Spraying contractors and larger farms treat fields too wet, steep or small for a tractor sprayer. They need a battery-powered, six-rotor spraying drone that one person can unload from a pickup, fill, fly and wash down. It is sold through farm-machinery dealers. They will compare it on litres carried, turnaround and price, and will repair it in the yard with ordinary keys.

The work is seasonal but hard: dozens of flights a day, pesticide mist, mud, rough landings and a hose-down every evening. One battery must see one full tank out. The drone has to take the 14-cell pack our dealers already stock: 51.8 V, 28 Ah, 9.5 kg, with a case of 176 × 136 × 292 mm.

We are a mid-sized drone builder with an assembly hall, a machine shop and a test field. Regional suppliers cover castings, forgings, extrusions, composites, plastics, rubber, sheet metal, electronics and coatings.

| Need | Target or limit |
|---|---|
| Yearly volume | 400 |
| Spray liquid carried | 30 litres |
| Mass with battery, tank empty | 37 kg at most |
| Full thrust | at least 1.6 times loaded weight |
| Hover from a full tank, 20% charge left | at least 6.5 minutes |
| Spray flow at 3 bar | at least 5 litres a minute |
| Spray swath | 8 m |
| Circle swept with rotors turning | 3.4 m across at most |
| Packed for transport | 1.4 × 1.0 × 0.9 m (length, width, height) at most |
| Packing and unpacking | one person, no tools |
| Hard landing, full tank | three times its weight |
| Protection | IP56 |
| Works cost without battery | 4,500 dollars at most |

The designer's answer:

**What has to be lifted**

The brief's figures make 67 kg at take-off. My piece-by-piece estimate is 42 kg empty, so I size everything for 72 kg. That is 72 × 9.81 / 6 = 118 N per rotor in a hover. I take 220 N per rotor as the full-throttle case, which gives 1,320 / 706 = 1.87 times the weight.

The battery is given, so endurance depends on the discs. Each propeller spans 936 mm. A hover needs 4.3 N m at 3,000 rpm, or 1.35 kW at the shaft. With losses that is about 30 A per motor and 180 A in all. Using 80% of 28 Ah gives 7.5 minutes. Ideal hover power rises as diameter falls: 750 mm propellers would draw about 225 A and last 6.0 minutes, which misses the target.

The centre rotors stand 1,000 mm fore and aft of the middle, the side rotors at 905 mm across and 519 mm along. The closest discs are 1,025 mm apart between centres, leaving 89 mm between tips. The swept circle is 3.02 m.

A direct-drive outrunner suits this speed. I choose one rated at 5 N m and 10 N m peak, against 4.3 hovering and 8.4 at full throttle. A geared motor would be lighter but adds a gearbox to seal and service. Two sealed 6001 bearings carry the rotor, and a lip above them takes the thrust. Air enters under the windings and twelve channels in the bell fling it out.

**Getting three metres into a pickup**

The arms stand 605 mm above the floor. The near side arms are 640 mm from hinge to rotor, so folded straight down they would hit the ground. They swing round horizontally instead, and the far side arms close outside them at about 95 degrees. The centre arms are the other way about: swung sideways, each would reach 575 mm from the middle and break the 1.0 m width. At 505 mm they can fold down, and the lamp lens at the arm's end stays 30 mm off the floor.

A toggle clamp would be quicker to lock, but it leaves the hinge's running play under the lift load. I use a fluted sleeve that screws along the arm by hand and wedges fork and tongue together on an 8-degree cone. The worst moment at a hinge is 220 N × 0.64 m = 141 N m. If the sleeve carried all of it, its wall inside the flutes (4,100 mm³) would see 34 MPa. O-rings brake both the sleeve and the fold.

The arm tube is 40 × 1.5 mm. At the mouth of its socket, 533 mm from the rotor, it sees 117 N m / 1,683 mm³ = 70 MPa. Carbon fibre is the obvious rival. All six tubes come to 3.36 m, though, so carbon would save only about 0.7 kg. With the cost limit in view I choose 6061-T6 aluminium, which also drills and pins without special care. One fork and one lock sleeve serve all six arms.

**A frame around two heavy things**

The liquid and the battery outweigh the rest of the drone. Both sit between two 40 × 30 mm box rails, the tank 72 mm to one side of the middle and the battery 161 mm to the other. Emptying the tank moves the balance by some 40 mm, small beside metre-long rotor arms.

Square stubs for the arms are bolted between 2 mm decks at each end. A welded frame would need straightening and could not be repaired in a yard. Crush sleeves inside the boxes let the bolts pull tight. The near stub's outermost bolt section sees 220 × 745 mm / 3,180 mm³ = 52 MPa.

The tank holds roughly 34 litres to the brim, so 30 leaves air above the liquid. At 400 a year, rotomoulded HDPE gives a closed, chemical-proof body from a cheap mould. Blow moulding would need a dearer one. Rubber pads carry the tank's weight, with four M5 bolts into blind inserts.

For the landing case each leg takes 72 × 9.81 × 3 / 4 = 530 N. The legs lean 16 degrees, so their feet try to spread. A brace between each pair takes about 240 N and leaves the leg 31 N m of bending there, or 50 MPa in a 25 × 1.5 mm tube. Without it, the moulded sockets at the top would have to resist 86 N m.

Four eyes of 2 mm sheet, for lifting the drone without its battery, sit under the heads of the outermost leg bolts. If two of them took all 32 kg, each would carry 157 N and see 50 MPa beside the bolt's head.

**Putting the liquid out**

Ten flat-fan tips at 0.6 litres a minute give 6 litres a minute at 3 bar. They hang in pairs under five arms, in the rotors' downwash; the far centre arm carries none. One 5-litre-a-minute diaphragm pump feeds the two far arms and another the three near ones. A single larger pump would be simpler, but its failure would stop all spraying. The 8 mm hoses hang in clips under the arms, where a leak can be seen.

**Blades that fold and let go**

Each blade turns on an aluminium bush under an M6 bolt. The bolt clamps the bush, not the blade, and an O-ring sets the friction. At 4,200 rpm a 0.114 kg blade with its mass centred 0.19 m out pulls 0.114 × 0.19 × 440² = 4.2 kN. I mould the blades in 30% glass-filled nylon, 2,400 of each hand a year. Carbon lay-up would be stiffer but is handwork at that number. A deep shank, cored from below by four grooves, avoids a thick lump that would mould with voids.

**How the rest is made**

Tubes and boxes are sawn and drilled in jigs; brackets are laser-cut and bent. The motor mounts, at 2,400 a year, justify a die-casting die and combine the tube clamp with the controller's housing. Tees, sockets and nozzle yokes are moulded nylon. The 800 covers are vacuum-formed ASA, because an injection tool that size would not pay back.

**Wires**

The battery plug feeds a distribution board with a fused socket for each motor. Power and signal wires run inside the arms and cross each hinge on its axis, through the 13 mm gap between two stub pins, so folding bends them but hardly stretches them. Power wires to the far arms run inside the rails. The controllers are potted, and connectors and cases are sealed; the covers only shed water.

**Assembly and service**

The frame comes first, with pumps and battery cradle, then landing gear, cameras and electronics. Next come the arms with their drives and spray brackets, then the tank, covers, propellers and battery. A motor comes off with four screws and unplugs from its controller as it lifts. Screws and nuts take ordinary hex keys and spanners, but a bent arm tube is glued into its tongue and must be changed with it. The tank's hose parts at a self-sealing coupling.

**Check against the brief**

The model that follows lacks two changes called for below: lighter parts and a stronger blade eye. The eye must be in before anyone flies it, both before it is sold.

- 400 a year: the chosen processes suit it, but assembly hours and suppliers' capacity are still to be worked out.
- 30 litres: met, about 34 to the brim.
- 37 kg: missed. My estimate is 42 kg; aluminium throughout is the main trade-off, and carbon tubes alone would not close the gap. The 5 kg must come out of the hinges, frame and motors too, worked out piece by piece and priced against the cost limit.
- Thrust of 1.6 times weight: missed for now. It is 1.87 by calculation, within the motor's torque, but even at 1.6 the blade's eye peaks at 68 MPa, more than it should bear for good. With a stronger eye the thrust is still to be tested.
- Hover: 7.5 minutes by calculation, at the heavier 72 kg; to be tested. Spraying 30 litres at 6 a minute takes 5 of them, so by the same sum one battery sees a full tank out.
- Flow: to be tested. The tips pass 6 litres a minute at 3 bar, for which the busier pump must hold 3.6 at pressure.
- Swath of 8 m: to be tested in the field.
- Swept circle: met, 3.02 m.
- Packed size: met, about 1.25 × 0.91 × 0.81 m.
- Packing without tools: to be tested with gloved hands. Even without its battery the drone weighs about 32 kg, a heavy lift for one person. A hand-winched hoist for the pickup must therefore be sold with it, at some cost to the buyer, who hasn't agreed to it yet; only its eyes are in the model. It lifts the drone by the four eyes on the side rails, from a spreader that keeps the slings off the tank.
- Hard landing: to be tested; the leg tubes have margin, at 50 MPa against a yield of about 240, but the nylon fittings need drop tests.
- IP56: to be tested.
- Battery: the case fits, the cradle leaves 1 mm a side. The latch also needs a 7 mm hole in the case, and the socket a matching plug with data pins. The stocked pack must be checked for both, and for giving 180 A steadily and 480 A for seconds; if hole or plug differs, latch and socket must change to suit it, and if it gives too little current, rotors and motors must be sized again to draw less.
- Works cost: not costed. Aluminium arms, shared hinge parts and the formed covers serve it, but saving 5 kg is likely to add to it.

The weakest spot is the blade's pivot hole. I estimate a local peak of 80 MPa at full throttle, against about 110 MPa breaking strength for moist nylon. That is above what it should bear for good, so the eye must grow wider and thicker until moist nylon's fatigue strength covers the peak, cored like the shank against voids, with hub and bush to suit; first samples still need spin and fatigue tests. The battery plug is also the only isolator; there is no stop button on the drone. The speed controllers must therefore be set to lock at plugging in and after every landing until the pilot frees them from outside the swept circle, and a guarded stop key on the handset must halt all six. Both must be proved before the first flight.

design.py (build123d, millimetres) builds the pieces and their assembly, and ends with product, the parts list, where each made piece names the folder of its shop programs. Its other words: bodies: what moves as one, the first standing still; joins: how the copies of a body hold; joints: a tree, each at 0 in the pose drawn; stops: copies that meet at the end of a range; cables: drawn only; order: each copy with the way it comes from, and how far; show: about six seconds of the product at work; carries: the load of its use; yearly: how many are made in a year; spec: the ratings, loads, sizes and flows of such a product; drives: what moves each axis; tools: tool points with their payload; balances: it walks, flies, swims or balances. Part 1 of 4:

FILE: design.py
"""Six-rotor 30 litre spraying drone: arms open and locked, blades stowed in their holders."""

import math
from collections import defaultdict, namedtuple
from contextlib import contextmanager
from functools import cache

from build123d import *


SIDES = (-1, 1)
UP, DOWN = Vector(0, 0, 1), Vector(0, 0, -1)
X, Y = Vector(1, 0, 0), Vector(0, 1, 0)
STANDING = (Align.CENTER, Align.CENTER, Align.MIN)
CLEAR = {3: 3.4, 4: 4.5, 5: 5.3, 6: 6.2}
PITCH = {3: 0.5, 4: 0.7, 5: 0.8, 6: 1}
CLINCH_HOLE, RIVET_NUT_HOLE, RIVET_NUT_HEAD, WIDE_WASHER = 4.2, 9, 1.5, (15, 5.3, 1)  # clinch nut M3, rivet nut M6, ISO 7093 M5

# A hole: its mouth, its way in, its size and depth; tapped over a length, reamed, or ending in the drill's point.
Bore = namedtuple("Bore", "at along d depth tapped pitch reamed pointed", defaults=(0, None, False, False))
# A bent flange: where its bend begins, its heading in the flat, its sizes, and its holes (x, y, d) and windows (x, y, length, width).
Flange = namedtuple("Flange", "at heading width angle length holes windows", defaults=((), ()))

# ---- Layout ----
ARM_Z = 605
CENTRE_ROTOR_Y = 1000
SIDE_ROTOR_X, SIDE_ROTOR_Y = 905, 519
SWEEP = 10
REACH = {"Near": 640, "Far": 570, "Centre": 505}  # hinge pin to rotor
STUB_END = {"Near": 855, "Far": 855, "Centre": 680}  # rotor to the stub's inner end
STUB_BOLTS = {"Near": (20, 65, 110), "Far": (20, 65, 110), "Centre": (15, 47, 80)}  # from that end

Arm = namedtuple("Arm", "name kind x y heading roll hand bracket")
ARMS = [
    Arm("near left", "Near", -SIDE_ROTOR_X, -SIDE_ROTOR_Y, 180 + SWEEP, 180, 1, "Side"),
    Arm("near centre", "Centre", 0, -CENTRE_ROTOR_Y, -90, -90, -1, "Centre"),
    Arm("near right", "Near", SIDE_ROTOR_X, -SIDE_ROTOR_Y, -SWEEP, 0, 1, "Side"),
    Arm("far right", "Far", SIDE_ROTOR_X, SIDE_ROTOR_Y, SWEEP, 180, -1, "Side"),
    Arm("far centre", "Centre", 0, CENTRE_ROTOR_Y, 90, -90, 1, None),
    Arm("far left", "Far", -SIDE_ROTOR_X, SIDE_ROTOR_Y, 180 - SWEEP, 0, -1, "Side"),
]

# ---- Frame ----
BOX_H, BOX_W, BOX_WALL = 40, 30, 2
FRAME_TOP, FRAME_UNDER = ARM_Z + BOX_H / 2, ARM_Z - BOX_H / 2
RAIL_X, RAIL_END, RAIL_DECK_BOLTS = 160, 362, (318, 350)
RAIL_IN, RAIL_OUT = RAIL_X - BOX_W / 2, RAIL_X + BOX_W / 2
RAIL_PORT_Y = 287  # the trunk harness enters here
CRUSH_SLEEVE = (8, 5.5, BOX_H - BOX_WALL)  # drawn tube; it drops through a box's top wall, so that each bolt clamps solid metal
PARTITION_Y, PARTITION_BOLT_X = 255, 70
SHEET, BEND_R = 2, 2
BEND_OUT = BEND_R + SHEET
DECK_TOP, DECK_UNDER = FRAME_TOP + SHEET, FRAME_UNDER - SHEET
DECK_REAR = PARTITION_Y - BOX_W / 2
UPPER_DECK = [(RAIL_OUT, DECK_REAR), (RAIL_OUT, 320), (196, 372), (184, 412)]
LOWER_DECK = [(RAIL_OUT, DECK_REAR), (RAIL_OUT, 300), (212, 356), (196, 384), (166, 425), (82, 444)]
BAY_Y, BAY_PITCH, BAY_EAR = 296, 56, 21  # five places for avionics on each deck
ARM_PORT = (42, 359, 34, 48)  # x, y and size of the window for the arms' wires
TRUNK_PORT = (112, 339, 44, 24)
TRUNK_SOCKETS, TRUNK_SOCKET_H, TRUNK_NUT = {"Far": (74.5, 338), "Centre": (106, 290)}, 28, (24, 4)  # the far arms unplug here
FEED_Y, FEED_X = 283, 13  # where the battery wires rise through the decks
GROMMET_D, SERVICE_X = 20, 122
MANIFOLD_AT, FITTING_EAR, FITTING_L = (58, 424), 15, 24

# ---- Covers ----
COVER_Z, COVER_WALL, COVER_DRAFT, COVER_EDGE_R, COVER_CORNER_R = 587, 2.15, 5, 6, 12
COVER_REAR, COVER_SIDE, COVER_NOSE = 236, 184, 455
COVER_PLAN = [(COVER_SIDE, COVER_REAR), (COVER_SIDE, 295), (242, 357), (239, 378), (172, 436), (90, COVER_NOSE)]
# Roof rows: y, crown height, the crest's x and height, the valley's x and height, the wing's height.
COVER_ROOF = [(228, 707, 92, 703, 158, 681, 660), (290, 704, 96, 700, 163, 674, 652), (350, 694, 100, 690, 166, 664, 646),
              (410, 677, 98, 673, 166, 654, 638), (465, 655, 92, 651, 163, 640, 628)]
COVER_STEP_Y, COVER_STEP_Z = 262, DECK_TOP + 2  # the skirt clears the frame behind this
CROWN_R, CREASE_R, COVER_BLANK_X, COVER_BLANK_Z = 1500, 25, 260, 712
NOTCH_W, NOTCH_Z = 45, FRAME_TOP + 6
PANEL_W, PANEL_Z, PANEL_DRAFT = 104, 650, 2
PANEL_HOLE_X, PANEL_HOLE_Z, PANEL_HOLE_D = 40, 612, 3
COVER_SEAL = (330, 8, 3)  # under the cover's rear edge
NOSE_TAB_X, SIDE_TAB_Y, TAB_W, TAB_L, TAB_SCREW = 72, 276, 16, 18, 11

# ---- Tank ----
PAD_T, PAD_W, PAD_L = 10, 24, 160
BUFFER_T, BUFFER_L, BUFFER_Z = 6, 76, 599  # beside the tank and under the battery
STOP_Y, STOP_BACK, STOP_BOLT_Y = 141, 160, 154  # from the tank's middle to a stop's face, back edge and bolts
TANK_BOLT_Y, TANK_BOLT_Z, TANK_BOLT_HOLE = 72, 593, 10  # sleeved bolts hold the tank to the rails, with play for the pads to carry it
INSERT_D, INSERT_L, INSERT_THREAD, INSERT_PRESS = 9, 15, 13, 0.08  # pressed hot into blind pockets, so that the wall stays shut
INSERT_X = RAIL_OUT - CRUSH_SLEEVE[2]
TANK_WALL, TANK_R, SUMP_R, SUMP_CORNER = 3, 10, 14, 22
TANK_Y, TANK_HALF_X, TANK_HALF_Y, TANK_CORNER = 72, 176, 156, 34
TANK_SEAT, TANK_EAVE, TANK_TOP, TANK_RIDGE_X = FRAME_TOP + PAD_T, 726, 792, 88
TANK_BEVEL_Y, TANK_BEVEL_Z = 48, 26
TANK_FLOOR, TANK_WAIST, TANK_FOOT = 284, (141, 140), (124, 132)
TANK_GROOVES, GROOVE_W, GROOVE_DEPTH = (-62, 62), 56, 10
CHANNEL_W, CHANNEL_DEPTH = 120, 26
TANK_DRAFT = 1.5
SLOPE = math.degrees(math.atan2(TANK_TOP - TANK_EAVE, TANK_HALF_X - TANK_RIDGE_X))
NECK_D, NECK_H, NECK_MOUTH = 86, 20, 68
NECK_PITCH, BEAD_H, BEAD_Z, CAP_D, CAP_BORE, CAP_CREST = 5, 2.4, 5, 96, 91.3, 87.2  # the threads overlap by 1.8 a side
CAP_THREAD_L, CAP_GROOVE_TIP, CAP_GROOVE_LAG = 9, 1.5, 0.3
OUTLET_D, OUTLET_H, OUTLET_MOUTH, OUTLET_DROP, OUTLET_BARB = 44, 20, 24, 15, 68
OUTLET_BEAD_H, OUTLET_BEAD_LAG, NECK_TURNS = 1.8, 1.8, 2
CAP_H, CAP_WALL, CAP_RIBS, GASKET_T, GASKET_SQUEEZE = 19, 2.5, 16, 3, 1
VENT_X, VENT_D, CAP_RECESS = 22, 6, 0.5
GASKET_D, GASKET_GRIP, GASKET_BORE = 91.5, 0.5, 76  # it is pushed into the thread's relief
CAP_Z = NECK_H + GASKET_T - GASKET_SQUEEZE + CAP_WALL - CAP_H

# ---- Battery and cradle ----
BATTERY, BATTERY_Y, BATTERY_Z = (176, 136, 292), -161, 386
BATTERY_PLAY, BATTERY_LEAD_Z, CRADLE_FLOOR_Z = 1, 273, BATTERY_Z - BUFFER_T
CRADLE_X, CRADLE_W, CRADLE_TOP_W, CRADLE_LEDGE = BATTERY[0] / 2 + BATTERY_PLAY, 126, 144, 22
CRADLE_SCREW_X, CRADLE_SCREW_Y, CRADLE_LIP = 73, 45, 12
# Lightening windows (x, y, length, width)
CRADLE_WINDOWS, FLOOR_WINDOW = [(-170, 0, 104, 92), (-45, 0, 46, 92)], (0, 0, 116, 90)
GUIDE_INSET, FLARE_TOP, FLARE_H, FLARE_OUT, FLARE_GAP = 22, -10, 28, 6, 7  # the guides end in flared tabs that lead the pack in
LATCH_Z, LATCH_W, LATCH_SCREW_X, LATCH_SCREW_Y, LATCH_FOOT_X = 652, 60, 106, 20, 124
PLUNGER_D, PLUNGER_PITCH, PLUNGER_L, PLUNGER_PIN, PLUNGER_TRAVEL, PLUNGER_NUT = 12, 1.5, 20, 6, 6, (18, 6)  # index plunger M12 x 1.5, nuts ISO 4035
LATCH_WALL_X = CRADLE_X + PLUNGER_NUT[1]
POWER_SOCKET, SOCKET_Z, SOCKET_SCREW, SOCKET_LEAD = (48, 40, 30), 556, (10, 12), -13  # screws and leads from the socket's middle
PLUG_L, PLUG_DEPTH, PLUG_AXIS, PLUG_NOSE, PLUG_CATCH, CORE_PITCH = 38, 22, 18, (34, 18), 0.8, 16

# ---- Landing gear ----
GEAR_WALL = 1.5
SKID_D, SKID_X, SKID_L = 22, 320, 670
FOOT_D, FOOT_L, FOOT_END, FOOT_BAND = 32, 34, 5, 15
SKID_Z = FOOT_D / 2
LEG_D, LEG_Y, LEG_LEAN, LEG_START = 25, 200, 16, 12
LEG_TOP = (FRAME_UNDER - SKID_Z) / math.cos(math.radians(LEG_LEAN))  # along the leg from the skid's axis
LEG_SOCKET_D, LEG_SOCKET_L, LEG_SOCKET_FACE, LEG_SEAT, LEG_BOLTS = 34.4, 75, 16, 10, (38, 60)
LEG_FLANGE_W, LEG_FLANGE_T, LEG_FLANGE_BOLT = 36, 4.5, 26
LEG_L = round(LEG_TOP - LEG_SEAT - LEG_START)
BRACE_D, BRACE_AT, BRACE_KNEE, BRACE_R, BRACE_START = 16, 210, 64, 80, 13.5
BRACE_Z = SKID_Z + BRACE_AT * math.cos(math.radians(LEG_LEAN)) - BRACE_KNEE * math.sin(math.radians(LEG_LEAN))
SPINE_START = 9
# A tee: the tube that runs through, the tube in its socket, its ring's outside and length, its socket's length, its socket's bolt.
Tee = namedtuple("Tee", "through socket ring length height bolt")
SKID_TEE, BRACE_TEE, SPINE_TEE = Tee(SKID_D, LEG_D, 31, 40, 48, 34), Tee(LEG_D, BRACE_D, 31, 36, 38, 27), Tee(BRACE_D, BRACE_D, 23, 30, 34, 23)
TEE_WALL, TEE_BOSS, TEE_PLAY, CORE_DRAFT = 2.4, 10, 0.1, 0.6
SADDLE_REACH = 6.5

# ---- Fold joint: x along the arm from the pin, which lies along z; it folds toward +y ----
FOLD = {"Side": 102, "Centre": 90}
PRESS = 0.03
PIN_D, PIN_SEAT_D, PIN_SEAT_L = 7.98, 10, 10  # a stub pin in each cheek, 8 f7, so that the wires cross on the hinge's axis
BUSH_BORE, BUSH_D, BUSH_L, BUSH_FLANGE, BUSH_RECESS_D, BUSH_RECESS = 8.02, 10, 5.5, 1, 15.5, 0.75  # wrapped bushes
BARREL_D, SLOT_W, TONGUE_W, SLOT_FLOOR, CHEEK_END, CHEEK_LEAD = 48, 24, 23.4, -30, 17, 1
CONE_ANGLE, CONE_START, LOCK_SEAT = 8, -19, -33  # the sleeve wedges fork and heel on one cone
LOCK_PITCH, LOCK_THREAD_X, RELIEF_D, RELIEF_W = 1.5, 33, 44.5, 2.65  # M48 x 1.5 on the tongue; thread and cone are greased
LOCK_RING = (44, 2)  # this greased O-ring in the thread's relief brakes the sleeve through all its turns
FOLD_RING, FOLD_GROOVE = (25, 3), (32, 24, 2.05)  # an O-ring on each flat brakes the fold and keeps the arm folded
CHEEK_STOP, CHEEK_STOP_END = 19, -31.5  # a flat on the cheeks takes the tongue's shoulder
COLLAR_D, COLLAR_END, BLOCK_END, BLOCK_START, PLUG_START, PLUG_W, PLUG_D = 53, -35, -39, -47, -89, 35.8, 48
FORK_BORE, FORK_THROAT, FORK_THROAT_END = 27, 23.5, -36
FORK_SCREWS = [(x, side * 13.5) for x in (-54, -75) for side in SIDES]
SHOULDER = {kind: (CHEEK_STOP - math.sqrt(BARREL_D**2 - SLOT_W**2) / 2 * math.cos(math.radians(angle))) / math.sin(math.radians(angle)) for kind, angle in FOLD.items()}
HEEL_STEP = -17.5  # the tongue ends here beside its heel, and so swings past the slot's floor
SOCKET_D, SOCKET_START, SOCKET_END, SOCKET_BORE, TUBE_SEAT, SOCKET_FLOOR = 45, 45, 107, 40.1, 47, 34
SOCKET_SEAM_X, SOCKET_SEAM_D = 78, 44.2
WIRE_SLOT_W, WIRE_SLOT_FLOOR, WIRE_SLOT_END, WIRE_SLOT_R, WIRE_WAY_D, WIRE_WAY_END = 12, -11, 28, 5, 25, 26  # an arm's plug passes these
CROSS_PINS, CROSS_PIN_D = (63, 95), 4
SLEEVE_D, SLEEVE_L, SLEEVE_BORE, SLEEVE_THREAD, SLEEVE_TRAVEL = 56, 76, 48.08, 9, 72
FLUTES, FLUTE_D, FLUTE_DEPTH, FLUTE_L = 12, 18, 1.8, 60
FLUTE_R = (SLEEVE_D + FLUTE_D) / 2 - FLUTE_DEPTH
TUBE_D, TUBE_WALL, TUBE_END = 40, 1.5, 36

# ---- Drive: x outward along the arm and z up, from where the rotor's axis crosses the tube's ----
MOUNT_FROM, MOUNT_TO, MOUNT_W, MOUNT_FLOOR, MOUNT_TOP = -90, 52, 58, 22.5, 45
CAST_WALL, CAST_DRAFT, SADDLE_L, SADDLE_Z, CAP_FACE_Z = 2.5, 2, 96, -5, -7
MOUNT_PINS = (0, 28)  # through saddle and tube: they set the rotor upright
MOTOR_SCREWS = [(a * 30, b * 29) for a in SIDES for b in SIDES]
CLAMP_SCREWS = [(a * 15, b * 24.5) for a in SIDES for b in SIDES]
LID_SCREWS = [(MOUNT_FROM + 14, side * 23.5) for side in SIDES]
EAR_D, MOTOR_SEAT_Z, CLAMP_BOSS_D, EAR_Z = 11, 20, 9.6, -16.5
LID_T, HUMP_X, HUMP_L, HUMP_W, HUMP_H = 3, -71, 35, 38, 14
LEAD_HOLE_X, LEAD_HOLE_D, SADDLE_D = -20, 16, 46.4
PHASE_X, PHASE_D, PHASE_Z, PHASE_L = -37, 16, 33, 20  # the motor plugs into its controller as it is set down
LID_PILOT = (46.7, 42, 1.5)  # centres the motor
STEM_X, STEM_PAD_Z = -18, -30
STEM_SCREWS = [(a * 18, b * 10) for a in SIDES for b in SIDES]
LENS_X, LENS_D, LENS_L, LENS_WALL, LENS_SCREW_Z = SADDLE_L / 2, 44, 22, 2.5, -28
LENS_SPIGOT, LENS_BORE = 8, 36.5  # the spigot sits in the tube clamp
MOTOR_D, BASE_Z, BASE_TOP, STATOR_Z, TOWER_TOP = 104, MOUNT_TOP + LID_T, 55, 60.5, 83.5
STATOR_D, STATOR_H, TOWER_D, TOWER_STEP_D = 96, 20, 40, 54
SHAFT_D, BEARING_D, BEARING_W, BEARING_RING_D = 12, 28, 8, 17.1  # bearing 6001, sealed, clearance C3
BEARING_Z, LIP_D, BEARING_CAP_D, BEARING_CAP_R = (54, 73.5), 24, 46, 18
RING_Z, BELL_Z, BELL_TOP, SPIGOT_D, SPIGOT_H = 56, 85, 92, 100, 3
BELL_RIM, PILOT_D, PILOT_TOP, SHAFT_PRESS = 90, 22, 98, 0.04  # the bell's boss grips the shaft and centres the blade hub
FAN_SLOTS, FAN_W, FAN_H, FAN_R = 12, 10, 3.5, 29  # channels under the bell's top fling air out, and so draw it up through the windings
SHAFT_END, SHAFT_HEAD_D, SHAFT_HEAD_H, CIRCLIP_D, CIRCLIP_T, CIRCLIP_GROOVE = 50.5, 16, 3, 11.5, 1, 1.1  # groove to DIN 471
STATOR_SLOTS, COIL_H, SPEED_CONTROLLER = 36, 3.5, (126, 37, 16)
JOURNAL_D, BEARING_SEAT_D = SHAFT_D - 0.01, BEARING_D - 0.01  # g6 and M7: only the outer rings are pressed, and the shaft slides in
COOLING_D, COOLING_R, COOLING_ANGLES = 14, 38, (65, 90, 115)  # air enters under the windings

# ---- Propeller ----
PIVOT_R, HUB_W, HUB_WAIST, HUB_T, HUB_PAD, HUB_PCD, HUB_SCREW_ANGLE = 38, 28, 50, 5, 11, 40, 25
WASHER_D, WASHER_T, ROOT_D, ROOT_T, PLATE_T, STRAP_W = 27, 1, 28, 14, 3, 17
BLADE_Z = BELL_TOP + HUB_PAD + WASHER_T + ROOT_T / 2
STOW = 2.5  # stowed blades lean toward each other
BLADE_LAND, BLADE_DRAFT = 0.8, 2
PIVOT_D, ROOT_PLAY = 16, 0.2
FRICTION_RING, FRICTION_GROOVE_D = (12.5, 2), 12.9  # an O-ring round the bush sets the blade's friction
PIVOT_BUSH = (PIVOT_D, 6.1, ROOT_T + 2 * WASHER_T + ROOT_PLAY)  # the bolt is tightened on this, and the blade turns on it
# Aerofoil: share of the chord from the leading edge, and share of the full thickness.
AEROFOIL = [(0, 0), (0.06, 0.48), (0.16, 0.85), (0.32, 1), (0.55, 0.85), (0.8, 0.44), (1, 0)]
SHANK = [(0, 0), (0.04, 0.45), (0.2, 0.92), (0.5, 1), (0.8, 0.92), (0.96, 0.45), (1, 0)]  # the fuller section that leaves the eye
AEROFOIL_BACK, SHANK_BACK = 0.65, 0.5  # share of the thickness above the camber line
ROOT_FACE = 41  # within this square the shank is cut flush with the faces of the eye
# Blade rows: distance from the pivot, leading edge, trailing edge, pitch angle, thickness, camber, blend from aerofoil (0) to shank (1).
BLADE = [(2, 13.5, -13.5, 0, 20, 0, 1), (20, 18, -18, 2, 13.5, -0.3, 0.9), (45, 21, -24, 13, 11, 0, 0.4), (75, 25, -35, 19, 7.5, 1, 0),
         (110, 28, -43, 18, 5.6, 1.1, 0), (135, 28, -43, 16, 5.3, 1.1, 0), (165, 27, -40, 14, 5, 1.1, 0), (225, 24, -34, 11, 4.4, 0.9, 0),
         (300, 20, -27, 8.5, 3.7, 0.7, 0), (365, 16, -20, 7, 3, 0.5, 0), (405, 13, -16, 6.5, 2.4, 0.4, 0), (430, 8, -13, 6, 1.8, 0.3, 0)]
# Four grooves core the shank from below, leave five ribs of its full depth, and run out into the blade's face
# Rows of each groove's floor: distance from the pivot, offset toward the leading edge, height, width.
CORING = [[(6.8, 9.8, 3.3, 2), (20, 10.8, 3.2, 2.2), (45, 13.5, 5.2, 3), (70, 13, 6, 3.2), (100, 13, 2.5, 3)],
          [(11.5, 3.3, 3.3, 2), (20, 3.7, 3.2, 2.2), (45, 5.2, 4.3, 3), (70, 5, 4, 3.2), (100, 5, 0, 3)],
          [(11.5, -3.3, 3.3, 2), (20, -3.7, 3, 2.2), (45, -3.2, 2.4, 3), (70, -3, 1.4, 3.2), (100, -3, -3, 3)],
          [(6.8, -9.8, 3.3, 2), (20, -10.8, 2.4, 2.2), (45, -11.3, -0.2, 3), (70, -10.5, -2.8, 3.2), (100, -10.5, -7, 3)]]
CORING_NOSE_R = 0.9
BLADE_SWING = 233  # until its shank meets the clamp
HOLDER_X = {"Near": -360, "Far": -385, "Centre": -330}
HOLDER_T, HOLDER_W, HOLDER_TOP, HOLDER_UNDER, HOLDER_RIM, HOLDER_WINDOW_H = 15, 126, 130, -64, 13, 32
HOLDER_LEG = [(14, -10), (20, HOLDER_UNDER), (42, HOLDER_UNDER), (HOLDER_W / 2, 20)]
HOLDER_HOLE = 37  # firm EVA, squeezed onto the tube
HOLDER_CLEAR_X, HOLDER_LIFT = -462, 32  # it is drawn off the blade tips, then swung up off the tube
CLIPS = {"Near": (-140, -495), "Far": (-140, -430), "Centre": (-235,)}
CLIP_EYE_Z = -33

# ---- Spray brackets ----
STEM_D, STEM_WALL, STEM_SOCKET_D, STEM_PIN_D, STEM_PIN_L = 20, 1, 25, 3, 24
STEM_FOOT, STEM_FOOT_L, STEM_GRIP = (66, 30, 4.5), 36, 28
STEM_L = {"Side": 202, "Centre": 153}
CENTRE_STEM_X, STEM_PLATE_T = -60, 8
YOKE_ENDS = {"Side": (-205, 98), "Centre": (-97, 97)}
YOKE_DROP, YOKE_H, YOKE_W, YOKE_WALL, YOKE_HUB, YOKE_BOSS_D, YOKE_BOSS_UNDER = 38, 23, 13, 2.5, 26, 17, 22
NIPPLE_D, NIPPLE_PITCH, NIPPLE_COLLAR, NIPPLE_BORE, NIPPLE_UP, NIPPLE_DOWN = 10, 1, 10, 5, 33, 10  # M10 x 1 nozzle thread
NIPPLE_GROOVE_W, NOZZLE_RING, NOZZLE_GLAND_D = 2, (8, 1.5), 10.9  # an O-ring in the thread's relief seals in the nozzle's mouth
PUSH_IN_D, PUSH_IN_L, PUSH_IN_THREAD, PUSH_IN_DEPTH = 14, 28, 8.5, 16  # the hose's fitting on the nipple
YOKE_CUP_D, YOKE_CUP_BORE, YOKE_THREAD = 19, 14.4, 24  # the fitting stands in this cup with its collet free
NOZZLE_H, NOZZLE_THREAD = 42, 18
HOSE_D, MAIN_HOSE_D, MAIN_BARB_D, MAIN_BARB_BORE, BARB_L = 8, 12, 9, 7, 10
SPLITTER_OUT, SPLITTER_UP = 22, 72

# ---- Equipment ----
VOLTS, CLIMB_AMPS = 51.8, 240  # the board's planes carry a climb with a full tank steadily, and twice that for seconds
PUMP_X, PUMP_Z, PUMP_WALL_Y, PUMP_PORT_Z, PORT_OUT = 98, 420, 290, 108, 16
PUMP_SCREWS = [(a * 29, z) for a in SIDES for z in (35, 85)]
PUMP_AXIS, PUMP_PORT_X = 36, 44
PUMP_WINDOWS = [(99, side * PUMP_X, 50, 36) for side in SIDES]
METER_Z, METER_EAR, METER_L = 462, 15, 72
RADAR_X, RADAR_BOLT, RADAR_SCREW, RADAR_WALL_Y, RADAR_Z, TERRAIN_Y = 125, 44, 24, 262, 232, 176
RADAR_W = 70
COMPASS, COMPASS_Y, COMPASS_EAR = (30, 24, 10), 236, 20  # on the radar shelf, far from the motor currents
ANTENNA_BACK, ANTENNA_THREAD, ANTENNA_STUD = 52, 6, 12
CAMERA_Z, CAMERA_W = 526, 60
BOARD, BOARD_T, STANDOFF_H = (160, 66), 3.2, 8
BOARD_SOCKET_X, BOARD_SOCKET_Y, POLE_PITCH, CONNECTOR_H = {"Centre": 13, "Near": 39, "Far": 65}, 9, 11, 24
BOARD_AUX_X, BOARD_AUX_Y = 70, -18
FEED_HOLE, POLE_HOLE, AUX_HOLE, AUX_PITCH = 12, 4.7, 1.8, 5  # for the feed sockets, and pins in the XT90 and XT30 patterns
BOARD_TOP = DECK_TOP + STANDOFF_H + BOARD_T
CASE_W, CASE_L, CASE_H, CASE_EAR_T, CASE_SOCKET_Y = 46, 34, 16, 2.5, 6
CONTROLLER, CONTROLLER_Y, DAMPER_T = (48, 60, 22), 294, 3
MOTOR_CONNECTOR, SERVICE_CONNECTOR = (21, 10, CONNECTOR_H), (10, 5, 12)


# ======== Features ========

def tan(degrees):
    return math.tan(math.radians(degrees))


def polar(radius, degrees):
    return radius * math.cos(math.radians(degrees)), radius * math.sin(math.radians(degrees))


def spot(place, *point):
    """A point of a placed frame."""
    return (place * Pos(*point)).position


def way(place, direction):
    """A direction of a placed frame."""
    return spot(place, *direction) - place.position


def both_sides(half):
    """A whole outline from its +x half."""
    return half + [(-x, y) for x, y in reversed(half)]


def shrunk(points, distance):
    """An anticlockwise polygon with its sides moved inward."""
    corners = [Vector(point) for point in points]
    normals = [UP.cross(b - a).normalized() for a, b in zip(corners, corners[1:] + corners[:1])]
    moved = [corner + (a + b) * distance / (1 + a.dot(b)) for corner, a, b in zip(corners, normals[-1:] + normals, normals)]
    return [(corner.X, corner.Y) for corner in moved]


def outline(points, plane=Plane.XY, radius=0):
    """A polygon with rounded corners: one radius, or one for each corner."""
    radii = radius if isinstance(radius, list) else [radius] * len(points)
    clockwise = sum(a[0] * b[1] - a[1] * b[0] for a, b in zip(points, points[1:] + points[:1])) < 0
    with BuildSketch(plane) as sketch:
        Polygon(*(points[::-1] if clockwise else points), align=None)
        for point, r in zip(points, radii):
            if r:
                fillet(sketch.vertices().sort_by_distance((*point, 0))[0], r)
    return sketch.sketch


def plate(plane, length, width, radius=0):
    with BuildSketch(plane) as sketch:
        RectangleRounded(length, width, radius) if radius else Rectangle(length, width)
    return sketch.sketch


def level(x, y, z):
    return Plane((x, y, z), x_dir=X, z_dir=UP)


def rod(at, along, d, length, draft=0, mode=Mode.ADD):
    """A round boss or pocket, which narrows along its way by the draft angle."""
    with Locations(Plane(at, z_dir=along)):
        if draft:
            Cone(d / 2, d / 2 - length * tan(draft), length, align=STANDING, mode=mode)
        else:
            Cylinder(d / 2, length, align=STANDING, mode=mode)


def block(at, length, width, height, radius=0, draft=0, mode=Mode.ADD):
    """A block or pocket that stands on a point, or hangs from it, and narrows by the draft angle."""
    if not draft:
        return extrude(plate(level(*at), length, width, radius), height, mode=mode)
    lean = abs(height) * tan(draft)
    return loft([plate(level(*at), length, width, radius), plate(level(*at).offset(height), length - 2 * lean, width - 2 * lean,
            radius - lean)], ruled=True, mode=mode)


def turned(outside, inside=(), mode=Mode.ADD):
    """A body of revolution about z, from its outside and its bore as rising rows of (diameter, z)."""
    back = inside or [(0, outside[0][1]), (0, outside[-1][1])]
    revolve(outline([(d / 2, z) for d, z in [*outside, *reversed(back)]], Plane.XZ), Axis.Z, mode=mode)


def groove(d, z, width):
    turned([(d + 6, z), (d + 6, z + width)], [(d, z), (d, z + width)], Mode.SUBTRACT)


def hexagon(z, across_flats, height, mode=Mode.ADD, plane=Plane.XY):
    with BuildSketch(plane.offset(z)) as sketch:
        RegularPolygon(across_flats / 2, 6, major_radius=False)
    extrude(sketch.sketch, height, mode=mode)


def drill(bores):
    for bore in bores:
        rod(bore.at, bore.along, bore.d, bore.depth, mode=Mode.SUBTRACT)
        if bore.pointed:
            rod(Vector(bore.at) + bore.along * bore.depth, bore.along, bore.d, bore.d / 4, 59, Mode.SUBTRACT)


def drilled(blank, bores):
    with BuildPart() as piece:
        add(blank)
        drill(bores)
    return piece.part


def pierce(plane, thickness, holes=(), windows=()):
    """Round holes (x, y, d) and windows (x, y, length, width) through a sheet."""
    with BuildSketch(plane) as cuts:
        for x, y, d in holes:
            with Locations((x, y)):
                Circle(d / 2)
        for x, y, length, width in windows:
            with Locations((x, y)):
                RectangleRounded(length, width, min(8, length / 3, width / 3))
    if holes or windows:
        extrude(cuts.sketch, thickness, mode=Mode.SUBTRACT)


def flange_root(flange):
    return Pos(*flange.at) * Rot(0, 0, flange.heading)


def flange_leg(flange):
    """The frame of a flange's flat leg: x from the end of its bend, the sheet on z = 0."""
    axis_z = BEND_OUT if flange.angle > 0 else -BEND_R
    return flange_root(flange) * Pos(0, 0, axis_z) * Rot(0, -flange.angle, 0) * Pos(0, 0, -axis_z)


def bend(flanges):
    for flange in flanges:
        root, leg, half = flange_root(flange), Plane(flange_leg(flange)), flange.width / 2
        axis = Axis(spot(root, 0, 0, BEND_OUT), way(root, -Y)) if flange.angle > 0 else Axis(spot(root, 0, 0, -BEND_R), way(root, Y))
        revolve(plate(Plane(spot(root, 0, 0, SHEET / 2), x_dir=way(root, Y), z_dir=way(root, X)), flange.width, SHEET), axis, abs(flange.angle))
        extrude(outline([(0, -half), (flange.length, -half), (flange.length, half), (0, half)], leg, [0, 4, 4, 0]), SHEET)
        pierce(leg, SHEET, flange.holes, flange.windows)


def round_tube(d, wall, length, bores):
    with BuildPart() as tube:
        with BuildSketch():
            Circle(d / 2)
            Circle(d / 2 - wall, mode=Mode.SUBTRACT)
        extrude(amount=length)
        drill(bores)
    return tube.part


def box_tube(width, start, end, bores):
    with BuildPart() as tube:
        with BuildSketch(Plane.YZ.offset(start)):
            Rectangle(width, BOX_H)
            Rectangle(width - 2 * BOX_WALL, BOX_H - 2 * BOX_WALL, mode=Mode.SUBTRACT)
        extrude(amount=end - start)
        drill(bores)
    return tube.part


def ring(outer, inner, height):
    with BuildPart() as washer:
        with BuildSketch():
            Circle(outer / 2)
            Circle(inner / 2, mode=Mode.SUBTRACT)
        extrude(amount=height)
    return washer.part


def cored(socket):
    """A tube's socket as moulded: drafted and undersize, to be drilled parallel."""
    rod(socket.at, socket.along, socket.d - 0.1, socket.depth, CORE_DRAFT, Mode.SUBTRACT)


def arm_frame(arm):
    """Where the rotor's axis crosses the tube's; x runs outward."""
    return Pos(arm.x, arm.y, ARM_Z) * Rot(0, 0, arm.heading)


def hinge_frame(arm):
    return arm_frame(arm) * Pos(-REACH[arm.kind], 0, 0) * Rot(arm.roll, 0, 0)


def stub_frame(arm):
    return arm_frame(arm) * Pos(-STUB_END[arm.kind], 0, 0)


def leg_frame(side, end):
    """On the skid's axis: z up the leg, x outward."""
    return Pos(side * SKID_X, end * LEG_Y, SKID_Z) * Rot(0, 0, 90 - 90 * side) * Rot(0, -LEG_LEAN, 0)


def neck_frame(side):
    return Pos(side * (TANK_HALF_X + TANK_RIDGE_X) / 2, 0, (TANK_EAVE + TANK_TOP) / 2) * Rot(0, side * SLOPE, 0) * Rot(0, 0, 90 - 45 * side)


FAR_ARMS = [arm for arm in ARMS if arm.y > 0]
FLIP = Rot(180, 0, 0)
SPOUT = Pos(0, 0, TANK_FLOOR) * FLIP


# ======== Covers and tank ========

def thread_bead(place, crest_d, root, turns, height=BEAD_H, stock=0, tip=1, mode=Mode.ADD):
    """A coarse thread that starts on a frame's x axis; its root lies inward (-1) or outward (1)."""
    r, foot = crest_d / 2, height + 0.3
    with BuildPart(mode=Mode.PRIVATE) as bead:
        with BuildLine():
            Helix(NECK_PITCH, turns * NECK_PITCH, r)
        section = [(r + root * depth, side * (tip / 2 + depth * tan(30))) for depth, side in ((-stock, -1), (-stock, 1), (foot, 1), (foot, -1))]
        sweep(outline(section, Plane.XZ), is_frenet=True)
    add(place * bead.part, mode=mode)


def cover_skirt(inset, z):
    radii = [COVER_CORNER_R + (inset if corner == COVER_PLAN[1] else -inset) for corner in COVER_PLAN]
    return outline(shrunk(both_sides(COVER_PLAN), inset + (z - COVER_Z) * tan(COVER_DRAFT)), Plane.XY.offset(z), radii + radii[::-1])


def cover_sky(inset, row):
    """What lies above the roof at one row."""
    y, crown, crest_x, crest, valley_x, valley, wing = row
    half = [(crest_x, crest - inset), (valley_x, valley - inset), (COVER_BLANK_X, wing - inset), (COVER_BLANK_X, COVER_BLANK_Z + 18)]
    return outline([(0, crown - inset), *both_sides(half)], Plane.XZ.offset(-y), [CROWN_R, CREASE_R, CREASE_R, 0, 0, 0, 0, CREASE_R, CREASE_R])


@cache
def cover_body(inset=0):
    """The cover as a solid; with an inset, the room under it."""
    with BuildPart(mode=Mode.PRIVATE) as body:
        loft([cover_skirt(inset, COVER_Z - 2 * inset), cover_skirt(inset, COVER_BLANK_Z)], ruled=True)
        loft([cover_sky(inset * 1.04, row) for row in COVER_ROOF], mode=Mode.SUBTRACT)
        walls = body.faces().filter_by(lambda face: abs(face.normal_at().Z) < 0.3)
        fillet([edge for wall in walls for edge in wall.edges() if min(v.Z for v in edge.vertices()) > ARM_Z], COVER_EDGE_R - inset)
        # The nose panel is sunk by standing steeper than the wall round it.
        face_y = COVER_NOSE - inset - (PANEL_Z - COVER_Z) * tan(COVER_DRAFT)
        panel = outline(both_sides([(PANEL_W / 2, face_y), (PANEL_W / 2 + 24, face_y + 8)]), Plane.XY.offset(PANEL_Z + 1))
        extrude(panel, 80, dir=(0, tan(PANEL_DRAFT), -1), mode=Mode.SUBTRACT)
    return body.part


def tab_start(wall):
    """Where a deck tab's bend begins, so that it lies against that wall of the cover."""
    return wall - (COVER_WALL + BEND_OUT) / math.cos(math.radians(COVER_DRAFT)) - (DECK_UNDER + BEND_OUT - COVER_Z) * tan(COVER_DRAFT)


DECK_TABS = [Flange(at, heading, TAB_W, 90 + COVER_DRAFT, TAB_L) for side in SIDES
             for at, heading in (((side * tab_start(COVER_SIDE), SIDE_TAB_Y), 90 - 90 * side), ((side * NOSE_TAB_X, tab_start(COVER_NOSE)), 90))]
TAB_NUTS = [Bore(spot(flange_leg(tab), TAB_SCREW, 0, 0), way(flange_leg(tab), UP), CLINCH_HOLE, SHEET) for tab in DECK_TABS]
COVER_HOLES = [Bore(nut.at + UP * DECK_UNDER - nut.along * 4, nut.along, 3.8, 6) for nut in TAB_NUTS]
COVER_HOLES += [Bore((side * PANEL_HOLE_X, COVER_NOSE - 3, PANEL_HOLE_Z), -Y, PANEL_HOLE_D, 6) for side in SIDES]


def make_cover():
    with BuildPart() as cover:
        add(cover_body())
        add(cover_body(COVER_WALL), mode=Mode.SUBTRACT)
        block((0, 0, COVER_STEP_Z), 500, 2 * COVER_STEP_Y, -60, mode=Mode.SUBTRACT)
        for arm in FAR_ARMS:
            extrude(plate(Plane(stub_frame(arm) * Pos(130, 0, NOTCH_Z - ARM_Z)), 160, NOTCH_W), -60, mode=Mode.SUBTRACT)
        drill(COVER_HOLES)
    return cover.part


def tank_half(half_x, half_y, corner):
    """Half an octagon whose flanks fall away from the mould's parting at y = 0."""
    flank = half_x - (half_y - corner) * tan(TANK_DRAFT)
    return [(flank - corner, -half_y), (flank, corner - half_y), (half_x, 0), (flank, half_y - corner), (flank - corner, half_y)]


def sump_plan(half_x, half_y, z, inset):
    """The tank's lower body, with the channel in its far wall."""
    half = tank_half(half_x, half_y, SUMP_CORNER) + [(CHANNEL_W / 2, half_y), (CHANNEL_W / 2 - CHANNEL_DEPTH, half_y - CHANNEL_DEPTH)]
    radii = [SUMP_R - inset] * 2 + [0] + [SUMP_R - inset] * 3 + [SUMP_R + inset]
    return outline(shrunk(both_sides(half), inset), Plane.XY.offset(z), radii + radii[::-1])


def creases(solid):
    """The edges of a faceted solid, but for those in the parting."""
    return [edge for edge in solid.edges() if any(abs(v.Y) > 0.01 for v in edge.vertices())]


TANK_INSERTS = [Bore((side * INSERT_X, end * TANK_BOLT_Y, TANK_BOLT_Z), -X * side, INSERT_D, INSERT_L) for side in SIDES for end in SIDES]


@cache
def tank_body(inset=0, stock=0):
    """The tank as a solid; with an inset, the room in it; with stock, before its filler threads are skimmed to size."""
    with BuildPart(mode=Mode.PRIVATE) as sump:
        loft([sump_plan(*TANK_FOOT, TANK_FLOOR + inset, inset), sump_plan(*TANK_WAIST, TANK_SEAT + 30, inset)], ruled=True)
        fillet(sump.edges().group_by(Axis.Z)[0], TANK_R - inset)
    with BuildPart(mode=Mode.PRIVATE) as body:
        shoulder = shrunk(both_sides(tank_half(TANK_HALF_X, TANK_HALF_Y, TANK_CORNER)), inset)
        extrude(outline(shoulder, Plane.XY.offset(TANK_SEAT + inset)), TANK_TOP - TANK_SEAT - 2 * inset)
        facets = [Plane(neck_frame(side)) for side in SIDES]
        facets += [Plane((0, end * TANK_HALF_Y, TANK_TOP - TANK_BEVEL_Z), z_dir=(0, end * TANK_BEVEL_Z, TANK_BEVEL_Y)) for end in SIDES]
        for facet in facets:
            split(bisect_by=facet.offset(-inset), keep=Keep.BOTTOM)
        fillet(creases(body), TANK_R - inset)
        for y in TANK_GROOVES:
            floor, half = TANK_TOP - GROOVE_DEPTH - inset, GROOVE_W / 2 - 1.5 * GROOVE_DEPTH + 0.3 * inset
            trough = [(y + dy, z) for dy, z in both_sides([(half, floor), (half + 24, floor + 16)])]
            extrude(outline(trough, Plane.YZ, [8 + inset, 0, 0, 8 + inset]), TANK_HALF_X, both=True, mode=Mode.SUBTRACT)
        add(sump.part)
        seat = body.faces().filter_by(Plane.XY).filter_by_position(Axis.Z, TANK_SEAT - 1, TANK_SEAT + 5)[0]
        fillet(seat.inner_wires()[0].edges(), 1 + 0.65 * inset)
        for place, d, height in [(neck_frame(side), NECK_D, NECK_H) for side in SIDES] + [(SPOUT, OUTLET_D, OUTLET_H)]:
            r, flare = d / 2 - inset, 1 + 0.45 * inset
            neck = [(0, -inset - 1), (r + flare + 1, -inset - 1), (r, flare - inset), (r, height - inset), (0, height - inset)]
            revolve(outline(neck, Plane(place * Rot(90, 0, 0)), [0, 0, 0, 2.8, 0]), Axis(place.position, way(place, UP)))
        for insert in TANK_INSERTS:
            rod(insert.at, insert.along, insert.d + 2 * inset, insert.depth + inset, mode=Mode.SUBTRACT)
            if inset:
                fillet(body.faces().sort_by_distance(Vector(insert.at) + insert.along * (insert.depth + inset))[0].edges(), inset)
        for side in () if inset else SIDES:
            thread_bead(neck_frame(side) * Pos(0, 0, BEAD_Z), NECK_D + 2 * BEAD_H, -1, NECK_TURNS, stock=stock)
        if not inset:
            thread_bead(SPOUT * Pos(0, 0, BEAD_Z), OUTLET_D + 2 * OUTLET_BEAD_H, -1, NECK_TURNS, OUTLET_BEAD_H)
    return body.part


TANK_MOUTHS = [Bore(spot(neck_frame(side), 0, 0, NECK_H), way(neck_frame(side), DOWN), NECK_MOUTH, 6) for side in SIDES]
TANK_DRAIN = Bore((0, 0, TANK_FLOOR - OUTLET_H), UP, OUTLET_MOUTH, TANK_WALL)


def make_tank():
    with BuildPart() as tank:
        add(tank_body())
        add(tank_body(TANK_WALL), mode=Mode.SUBTRACT)
        drill([*TANK_MOUTHS, TANK_DRAIN])
    return tank.part


CAP_DEPTH = CAP_H - CAP_WALL
CAP_GROOVE_Z = BEAD_Z + CAP_GROOVE_LAG - CAP_Z - NECK_PITCH  # the height of the groove's line on the x axis, half a turn before the groove starts


def cap_moulding():
    with BuildPart() as cap:
        rod((0, 0, 0), UP, CAP_D, CAP_H, 1)
        with PolarLocations(CAP_D / 2, CAP_RIBS):
            Cone(1.6, 1.2, CAP_H - 3, align=STANDING)
        fillet(cap.edges().sort_by(Axis.Z)[-1], 2)
        cored(Bore((0, 0, 0), UP, CAP_CREST, CAP_DEPTH))
        rod((0, 0, CAP_H), DOWN, NECK_D - 2, CAP_RECESS, 10, Mode.SUBTRACT)
        rod((VENT_X, 0, CAP_H), DOWN, VENT_D, CAP_WALL, mode=Mode.SUBTRACT)
    return cap.part


def make_filler_cap():
    with BuildPart() as cap:
        add(cap_moulding())
        turned([(CAP_CREST, 0), (CAP_CREST, CAP_THREAD_L), (GASKET_D, CAP_THREAD_L), (GASKET_D, CAP_DEPTH)], mode=Mode.SUBTRACT)
        for turn in range(3):
            thread_bead(Pos(0, 0, CAP_GROOVE_Z + (turn + 0.5) * NECK_PITCH) * Rot(0, 0, 180), CAP_BORE, -1, 1, tip=CAP_GROOVE_TIP, mode=Mode.SUBTRACT)
    return cap.part


def make_cap_gasket():
    # Closed-cell polyethylene foam, as lines the caps of pesticide cans
    return ring(GASKET_D + GASKET_GRIP, GASKET_BORE, GASKET_T)


def make_tank_pad():
    with BuildPart() as pad:
        block((0, 0, 0), PAD_W, PAD_L, PAD_T, 3)
    return pad.part


def make_buffer():
    with BuildPart() as pad:
        block((0, 0, 0), PAD_W, BUFFER_L, BUFFER_T, 3)
    return pad.part


STOP_FACE = Flange((0, STOP_Y + BEND_OUT), -90, 2 * RAIL_IN - 10, -90, 20)


def make_tank_stop():
    with BuildPart() as stop:
        extrude(outline(both_sides([(RAIL_OUT, STOP_FACE.at[1]), (RAIL_OUT, STOP_BACK)]), radius=4), SHEET)
        bend([STOP_FACE])
        pierce(Plane.XY, SHEET, [(side * RAIL_X, STOP_BOLT_Y, CLEAR[5]) for side in SIDES])
    return stop.part


# ======== Blades ========

def blade_section(row, hand):
    """A cambered aerofoil, which fills out toward the shank, with a land at each edge, sheared to its pitch."""
    x, leading, trailing, pitch, thickness, camber, blend = row
    profile = [[a + blend * (b - a) for a, b in zip(*points)] for points in zip(AEROFOIL, SHANK)]
    above = AEROFOIL_BACK + blend * (SHANK_BACK - AEROFOIL_BACK)

    def skin(share):
        places = [(leading + (trailing - leading) * along, 4 * camber * along * (1 - along), full) for along, full in profile]
        return [(hand * y, y * tan(pitch) + arch + math.copysign(BLADE_LAND / 2, share) + share * full * (thickness - BLADE_LAND)) for y, arch, full in places]

    back, face = skin(above), skin(above - 1)
    with BuildSketch(Plane.YZ.offset(x)) as section:
        with BuildLine():
            Spline(*back)
            Line(back[-1], face[-1])
            Spline(*reversed(face))
            Line(face[0], back[0])
        make_face()
    return section.sketch


def coring_section(row, hand):
    """A drafted groove with a round floor, open downward."""
    x, y, z, width = row
    with BuildSketch(Plane((x, hand * y, z), x_dir=Y, z_dir=X + DOWN * tan(BLADE_DRAFT))) as section:
        with BuildLine():
            floor = CenterArc((0, -width / 2), width / 2, BLADE_DRAFT, 180 - 2 * BLADE_DRAFT)
            Polyline(floor @ 1, floor @ 1 + (floor % 1) * ROOT_T, floor @ 0 - (floor % 0) * ROOT_T, floor @ 0)
        make_face()
    return section.sketch


def coring(rows, hand):
    with BuildPart() as core:
        loft([coring_section(row, hand) for row in rows])
        fillet(core.faces().sort_by(Axis.X)[0].edges().sort_by(Axis.Z)[1:], CORING_NOSE_R)
    return core.part


def blade(hand):
    with BuildPart() as wing:
        loft([blade_section(row, hand) for row in BLADE])
        for direction in (UP, DOWN):
            block(direction * ROOT_T / 2, ROOT_FACE, ROOT_FACE, direction.Z * ROOT_T, mode=Mode.SUBTRACT)
            rod((0, 0, 0), direction, ROOT_D, ROOT_T / 2, BLADE_DRAFT)
        for rows in CORING:
            add(coring(rows, hand), mode=Mode.SUBTRACT)
        drill([Bore((0, 0, ROOT_T / 2), DOWN, PIVOT_D + ROOT_PLAY, ROOT_T)])
    return wing.part


def make_blade_ccw():
    return blade(1)


def make_blade_cw():
    return blade(-1)


# ======== Frame ========

def sleeved_holes(places):
    """Bolt holes down through a box, opened in its top wall for the crush sleeve."""
    walls = ((BOX_H / 2, CRUSH_SLEEVE[0] + 0.1), (BOX_WALL - BOX_H / 2, CLEAR[5]))
    return [Bore((x, 0, z), DOWN, d, BOX_WALL) for z, d in walls for x in places]


LEG_BOLTS_Y = [end * LEG_Y + step * LEG_FLANGE_BOLT for end in SIDES for step in SIDES]
MID_BOLTS_Y = [*LEG_BOLTS_Y, TANK_Y - STOP_BOLT_Y]
RAIL_HOLES = sleeved_holes(sorted({end * y for end in SIDES for y in (PARTITION_Y, *RAIL_DECK_BOLTS, *MID_BOLTS_Y)}))  # alike from both ends; the tank pad covers the spare
RAIL_HOLES += [Bore((end * RAIL_PORT_Y, BOX_W / 2, 0), -Y, GROMMET_D, 4) for end in SIDES]
RAIL_HOLES += [Bore((y, BOX_W / 2, TANK_BOLT_Z - ARM_Z), -Y, TANK_BOLT_HOLE, BOX_W) for y in sorted({end * (TANK_Y + step * TANK_BOLT_Y) for end in SIDES for step in SIDES})]
PARTITION_HOLES = sleeved_holes([side * PARTITION_BOLT_X for side in SIDES])


def make_side_rail():
    return box_tube(BOX_W, -RAIL_END, RAIL_END, RAIL_HOLES)


def make_partition():
    return box_tube(BOX_W, -RAIL_IN, RAIL_IN, PARTITION_HOLES)


def make_crush_sleeve():
    return ring(*CRUSH_SLEEVE)


def stub_length(kind):
    return STUB_END[kind] - REACH[kind] + BLOCK_START


def fork_frame(kind):
    """The fork in its stub; the centre arms' forks lie on their sides."""
    return Pos(STUB_END[kind] - REACH[kind], 0, 0) * Rot(-90 if kind == "Centre" else 0, 0, 0)

def stub_holes(kind):
    fork = fork_frame(kind)
    holes = sleeved_holes(STUB_BOLTS[kind])
    holes += [Bore(spot(face, x, y, BOX_H / 2), way(face, DOWN), CLEAR[4], 4) for face in (fork, fork * FLIP) for x, y in FORK_SCREWS]
    if kind == "Far":
        x = stub_length(kind) - ANTENNA_BACK
        holes += [Bore((x, 0, side * BOX_H / 2), DOWN * side, RIVET_NUT_HOLE, BOX_WALL) for side in SIDES]
    return holes


def make_near_stub():
    return box_tube(BOX_H, 0, stub_length("Near"), stub_holes("Near"))


def make_far_stub():
    return box_tube(BOX_H, 0, stub_length("Far"), stub_holes("Far"))


def make_centre_stub():
    return box_tube(BOX_H, 0, stub_length("Centre"), stub_holes("Centre"))


CAMERA_BOLTS_Y = [CENTRE_ROTOR_Y - STUB_END["Centre"] + x for x in STUB_BOLTS["Centre"][1:]]
DECK_BOLTS = [(side * x, y) for side in SIDES for x, y in [(PARTITION_BOLT_X, PARTITION_Y)] + [(RAIL_X, y) for y in (PARTITION_Y, *RAIL_DECK_BOLTS)]]
DECK_BOLTS += [tuple(spot(stub_frame(arm), x, 0, 0))[:2] for arm in FAR_ARMS for x in STUB_BOLTS[arm.kind]]
DECK_HOLES = [(x, y, CLEAR[5]) for x, y in DECK_BOLTS]
BAY_NUTS = [Bore((bay * BAY_PITCH, BAY_Y + side * BAY_EAR, SHEET), DOWN, CLINCH_HOLE, SHEET) for bay in (-2, -1, 1, 2) for side in SIDES]
MANIFOLD_NUT = Bore((MANIFOLD_AT[0] - FITTING_EAR, MANIFOLD_AT[1] - FITTING_EAR, 0), UP, CLINCH_HOLE, SHEET)
GROMMETS = [(side * x, y) for side in SIDES for x, y in ((FEED_X, FEED_Y), (SERVICE_X, TRUNK_PORT[1]))]


def trunk_socket(arm):
    """Where a far arm's wires plug into the trunk harness."""
    x, y = TRUNK_SOCKETS[arm.kind]
    return math.copysign(x, arm.x or 1), y


def make_upper_deck():
    with BuildPart() as deck:
        extrude(outline(both_sides(UPPER_DECK), radius=6), SHEET)
        feeds = [(side * FEED_X, FEED_Y, GROMMET_D) for side in SIDES] + [(*trunk_socket(arm), GROMMET_D + 0.2) for arm in FAR_ARMS]
        pierce(Plane.XY, SHEET, DECK_HOLES + feeds, [(side * x, *rest) for side in SIDES for x, *rest in (ARM_PORT, TRUNK_PORT)])
        drill(BAY_NUTS)
    return deck.part


def make_lower_deck():
    with BuildPart() as deck:
        extrude(outline(both_sides(LOWER_DECK), radius=6), SHEET)
        for tab in DECK_TABS:
            extrude(plate(Plane(flange_root(tab) * Pos(-5, 0, 0)), 10, TAB_W), SHEET)
        bend(DECK_TABS)
        pierce(Plane.XY, SHEET, DECK_HOLES + [(x, y, GROMMET_D) for x, y in GROMMETS])
        drill([*TAB_NUTS, MANIFOLD_NUT])
    return deck.part


# The cradle's side lies with x up, z outward and its origin level with the rail's top.
CRADLE_H = FRAME_TOP - CRADLE_FLOOR_Z + SHEET - BEND_R
CRADLE_EDGE = BATTERY[1] / 2 + BATTERY_PLAY - BEND_R
GUIDE_FROM, GUIDE_TO = GUIDE_INSET - CRADLE_H, FLARE_TOP - FLARE_H - FLARE_GAP
CRADLE_TOP_HOLES = [(RAIL_X, side * (y - BATTERY_Y), CLEAR[5]) for y in LEG_BOLTS_Y[:2] for side in SIDES] + [(LATCH_SCREW_X, side * LATCH_SCREW_Y, CLEAR[4]) for side in SIDES]
CRADLE_FLANGES = [
    Flange((-BEND_R, 0), 0, CRADLE_TOP_W, 90, RAIL_OUT - CRADLE_X - BEND_OUT, [(x - CRADLE_X - BEND_OUT, y, d) for x, y, d in CRADLE_TOP_HOLES]),
    Flange((-CRADLE_H, 0), 180, CRADLE_W, -90, CRADLE_LEDGE, [(CRADLE_X - BEND_R - CRADLE_SCREW_X, side * CRADLE_SCREW_Y, CLEAR[4]) for side in SIDES]),
    *[Flange(((GUIDE_FROM + GUIDE_TO) / 2, side * CRADLE_EDGE), side * 90, GUIDE_TO - GUIDE_FROM, -90, CRADLE_LIP) for side in SIDES],
    *[Flange((FLARE_TOP - FLARE_H / 2, side * (CRADLE_EDGE + FLARE_OUT / 2)), side * math.degrees(math.atan2(FLARE_H, -FLARE_OUT)),
             math.hypot(FLARE_H, FLARE_OUT), -90, CRADLE_LIP) for side in SIDES],
]
FLOOR_LIPS = [Flange((0, side * CRADLE_EDGE), side * 90, 2 * (CRADLE_X - 3), 90, CRADLE_LIP) for side in SIDES]
FLOOR_HOLES = [(a * CRADLE_SCREW_X, b * CRADLE_SCREW_Y, CLEAR[4]) for a in SIDES for b in SIDES]
LATCH_RISE, SOCKET_DROP = LATCH_Z - DECK_TOP - BEND_OUT, FRAME_TOP - SOCKET_Z - SOCKET_SCREW[0]
LATCH_WALL = Flange((LATCH_WALL_X + BEND_OUT, 0), 180, LATCH_W, 90, LATCH_RISE + 12, [(LATCH_RISE, 0, PLUNGER_D + 0.5)])
SOCKET_WALL = Flange((RAIL_OUT, BATTERY_Y), 0, POWER_SOCKET[1], -90, SOCKET_DROP + 8, [(SOCKET_DROP, side * SOCKET_SCREW[1], CLEAR[4]) for side in SIDES])


def make_cradle_side():
    waist, flare_foot = CRADLE_W / 2, FLARE_TOP - FLARE_H
    edge = [(-CRADLE_H, waist), (GUIDE_FROM, waist), (GUIDE_FROM, CRADLE_EDGE), (GUIDE_TO, CRADLE_EDGE), (GUIDE_TO, waist), (flare_foot, waist),
            (flare_foot, CRADLE_EDGE), (FLARE_TOP, CRADLE_EDGE + FLARE_OUT), (-BEND_R, CRADLE_TOP_W / 2)]
    with BuildPart() as wall:
        extrude(outline(edge + [(x, -y) for x, y in reversed(edge)]), SHEET)
        bend(CRADLE_FLANGES)
        pierce(Plane.XY, SHEET, windows=CRADLE_WINDOWS)
    return wall.part


def make_latch_bracket():
    # It also stands in the way of the lead of a pack that is the wrong way round
    half, root = LATCH_W / 2, LATCH_WALL.at[0]
    with BuildPart() as bracket:
        extrude(outline([(root, -half), (LATCH_FOOT_X, -half), (LATCH_FOOT_X, half), (root, half)], radius=[0, 4, 4, 0]), SHEET)
        bend([LATCH_WALL])
        pierce(Plane.XY, SHEET, [(LATCH_SCREW_X, side * LATCH_SCREW_Y, CLEAR[4]) for side in SIDES])
    return bracket.part


def make_socket_bracket():
    rear, front = LEG_BOLTS_Y[0] - 7, BATTERY_Y + SOCKET_WALL.width / 2
    with BuildPart() as bracket:
        extrude(outline([(RAIL_IN, rear), (RAIL_OUT, rear), (RAIL_OUT, front), (RAIL_IN, front)], radius=[4, 4, 0, 4]), SHEET)
        bend([SOCKET_WALL])
        pierce(Plane.XY, SHEET, [(RAIL_X, y, CLEAR[5]) for y in LEG_BOLTS_Y[:2]])
    return bracket.part


# The hoist's eye stands on a leg bolt, with its upright outboard of the bolt's head.
LIFTING_EYE, EYE_Y = Flange((5.5, 0), 0, 20, 90, 24, [(13, 0, 12)]), LEG_BOLTS_Y[-1]


def make_lifting_eye():
    half, root = LIFTING_EYE.width / 2, LIFTING_EYE.at[0]
    with BuildPart() as eye:
        extrude(outline([(-10, -half), (root, -half), (root, half), (-10, half)], radius=[4, 0, 0, 4]), SHEET)
        bend([LIFTING_EYE])
        pierce(Plane.XY, SHEET, [(0, 0, CLEAR[5])])
    return eye.part


def make_cradle_floor():
    with BuildPart() as floor:
        block((0, 0, 0), FLOOR_LIPS[1].width, 2 * FLOOR_LIPS[1].at[1], SHEET)
        bend(FLOOR_LIPS)
        pierce(Plane.XY, SHEET, FLOOR_HOLES, [FLOOR_WINDOW])
    return floor.part


PUMP_WALL_TOP = DECK_UNDER - BEND_OUT
PUMP_WALL = Flange((0, PUMP_WALL_Y - BEND_OUT), 90, 2 * PUMP_X + 78, -90, PUMP_WALL_TOP - PUMP_Z - 22,
                   [(PUMP_WALL_TOP - PUMP_Z - z, side * PUMP_X + x, CLEAR[4]) for side in SIDES for x, z in PUMP_SCREWS], PUMP_WINDOWS)
PUMP_WALL_NUTS = [Bore((x, PUMP_WALL_Y, z - DECK_UNDER + SHEET), -Y, CLINCH_HOLE, SHEET)
                  for x, z in ((-FITTING_EAR, PUMP_Z + PUMP_PORT_Z - FITTING_EAR), (METER_EAR, METER_Z - METER_EAR), (-METER_EAR, METER_Z + METER_EAR))]
RADAR_SHELF_Z = BRACE_Z - BRACE_D / 2 - SHEET
RADAR_RISE = round(RADAR_Z - RADAR_SHELF_Z - BEND_OUT)
RADAR_WALL = Flange((0, RADAR_WALL_Y - LEG_Y - BEND_OUT), 90, RADAR_W, 90, RADAR_RISE + 12, [(RADAR_RISE, side * RADAR_SCREW, CLEAR[3]) for side in SIDES])
CAMERA_DROP = DECK_UNDER - BEND_OUT - CAMERA_Z
CAMERA_CHEEKS = [Flange((side * (CAMERA_W / 2 - BEND_R), 0), 90 - 90 * side, 30, -90, CAMERA_DROP + 8, [(CAMERA_DROP, 0, CLEAR[3])]) for side in SIDES]
CAMERA_Y = sum(CAMERA_BOLTS_Y) / 2


def make_pump_bracket():
    half, rear, front = PUMP_WALL.width / 2, DECK_REAR + 3, PUMP_WALL.at[1]
    with BuildPart() as bracket:
        extrude(outline(both_sides([(half, rear), (half, front)]), radius=[6, 0, 0, 6]), SHEET)
        bend([PUMP_WALL])
        pierce(Plane.XY, SHEET, [(side * PARTITION_BOLT_X, PARTITION_Y, CLEAR[5]) for side in SIDES])
        drill(PUMP_WALL_NUTS)
    return bracket.part


def make_radar_bracket():
    half, wide = RADAR_WALL.width / 2, RADAR_BOLT + 9
    with BuildPart() as bracket:
        extrude(outline(both_sides([(half, -36), (wide, -12), (wide, 12), (half, 36), (half, RADAR_WALL.at[1])]), radius=[6, 6, 6, 6, 0, 0, 6, 6, 6, 6]), SHEET)
        bend([RADAR_WALL])
        holes = [(RADAR_BOLT, LEG_Y, CLEAR[4]), (RADAR_SCREW, TERRAIN_Y, CLEAR[3]), (COMPASS_EAR, COMPASS_Y, CLEAR[3])]
        pierce(Plane.XY, SHEET, [(side * x, y - LEG_Y, d) for side in SIDES for x, y, d in holes])
    return bracket.part
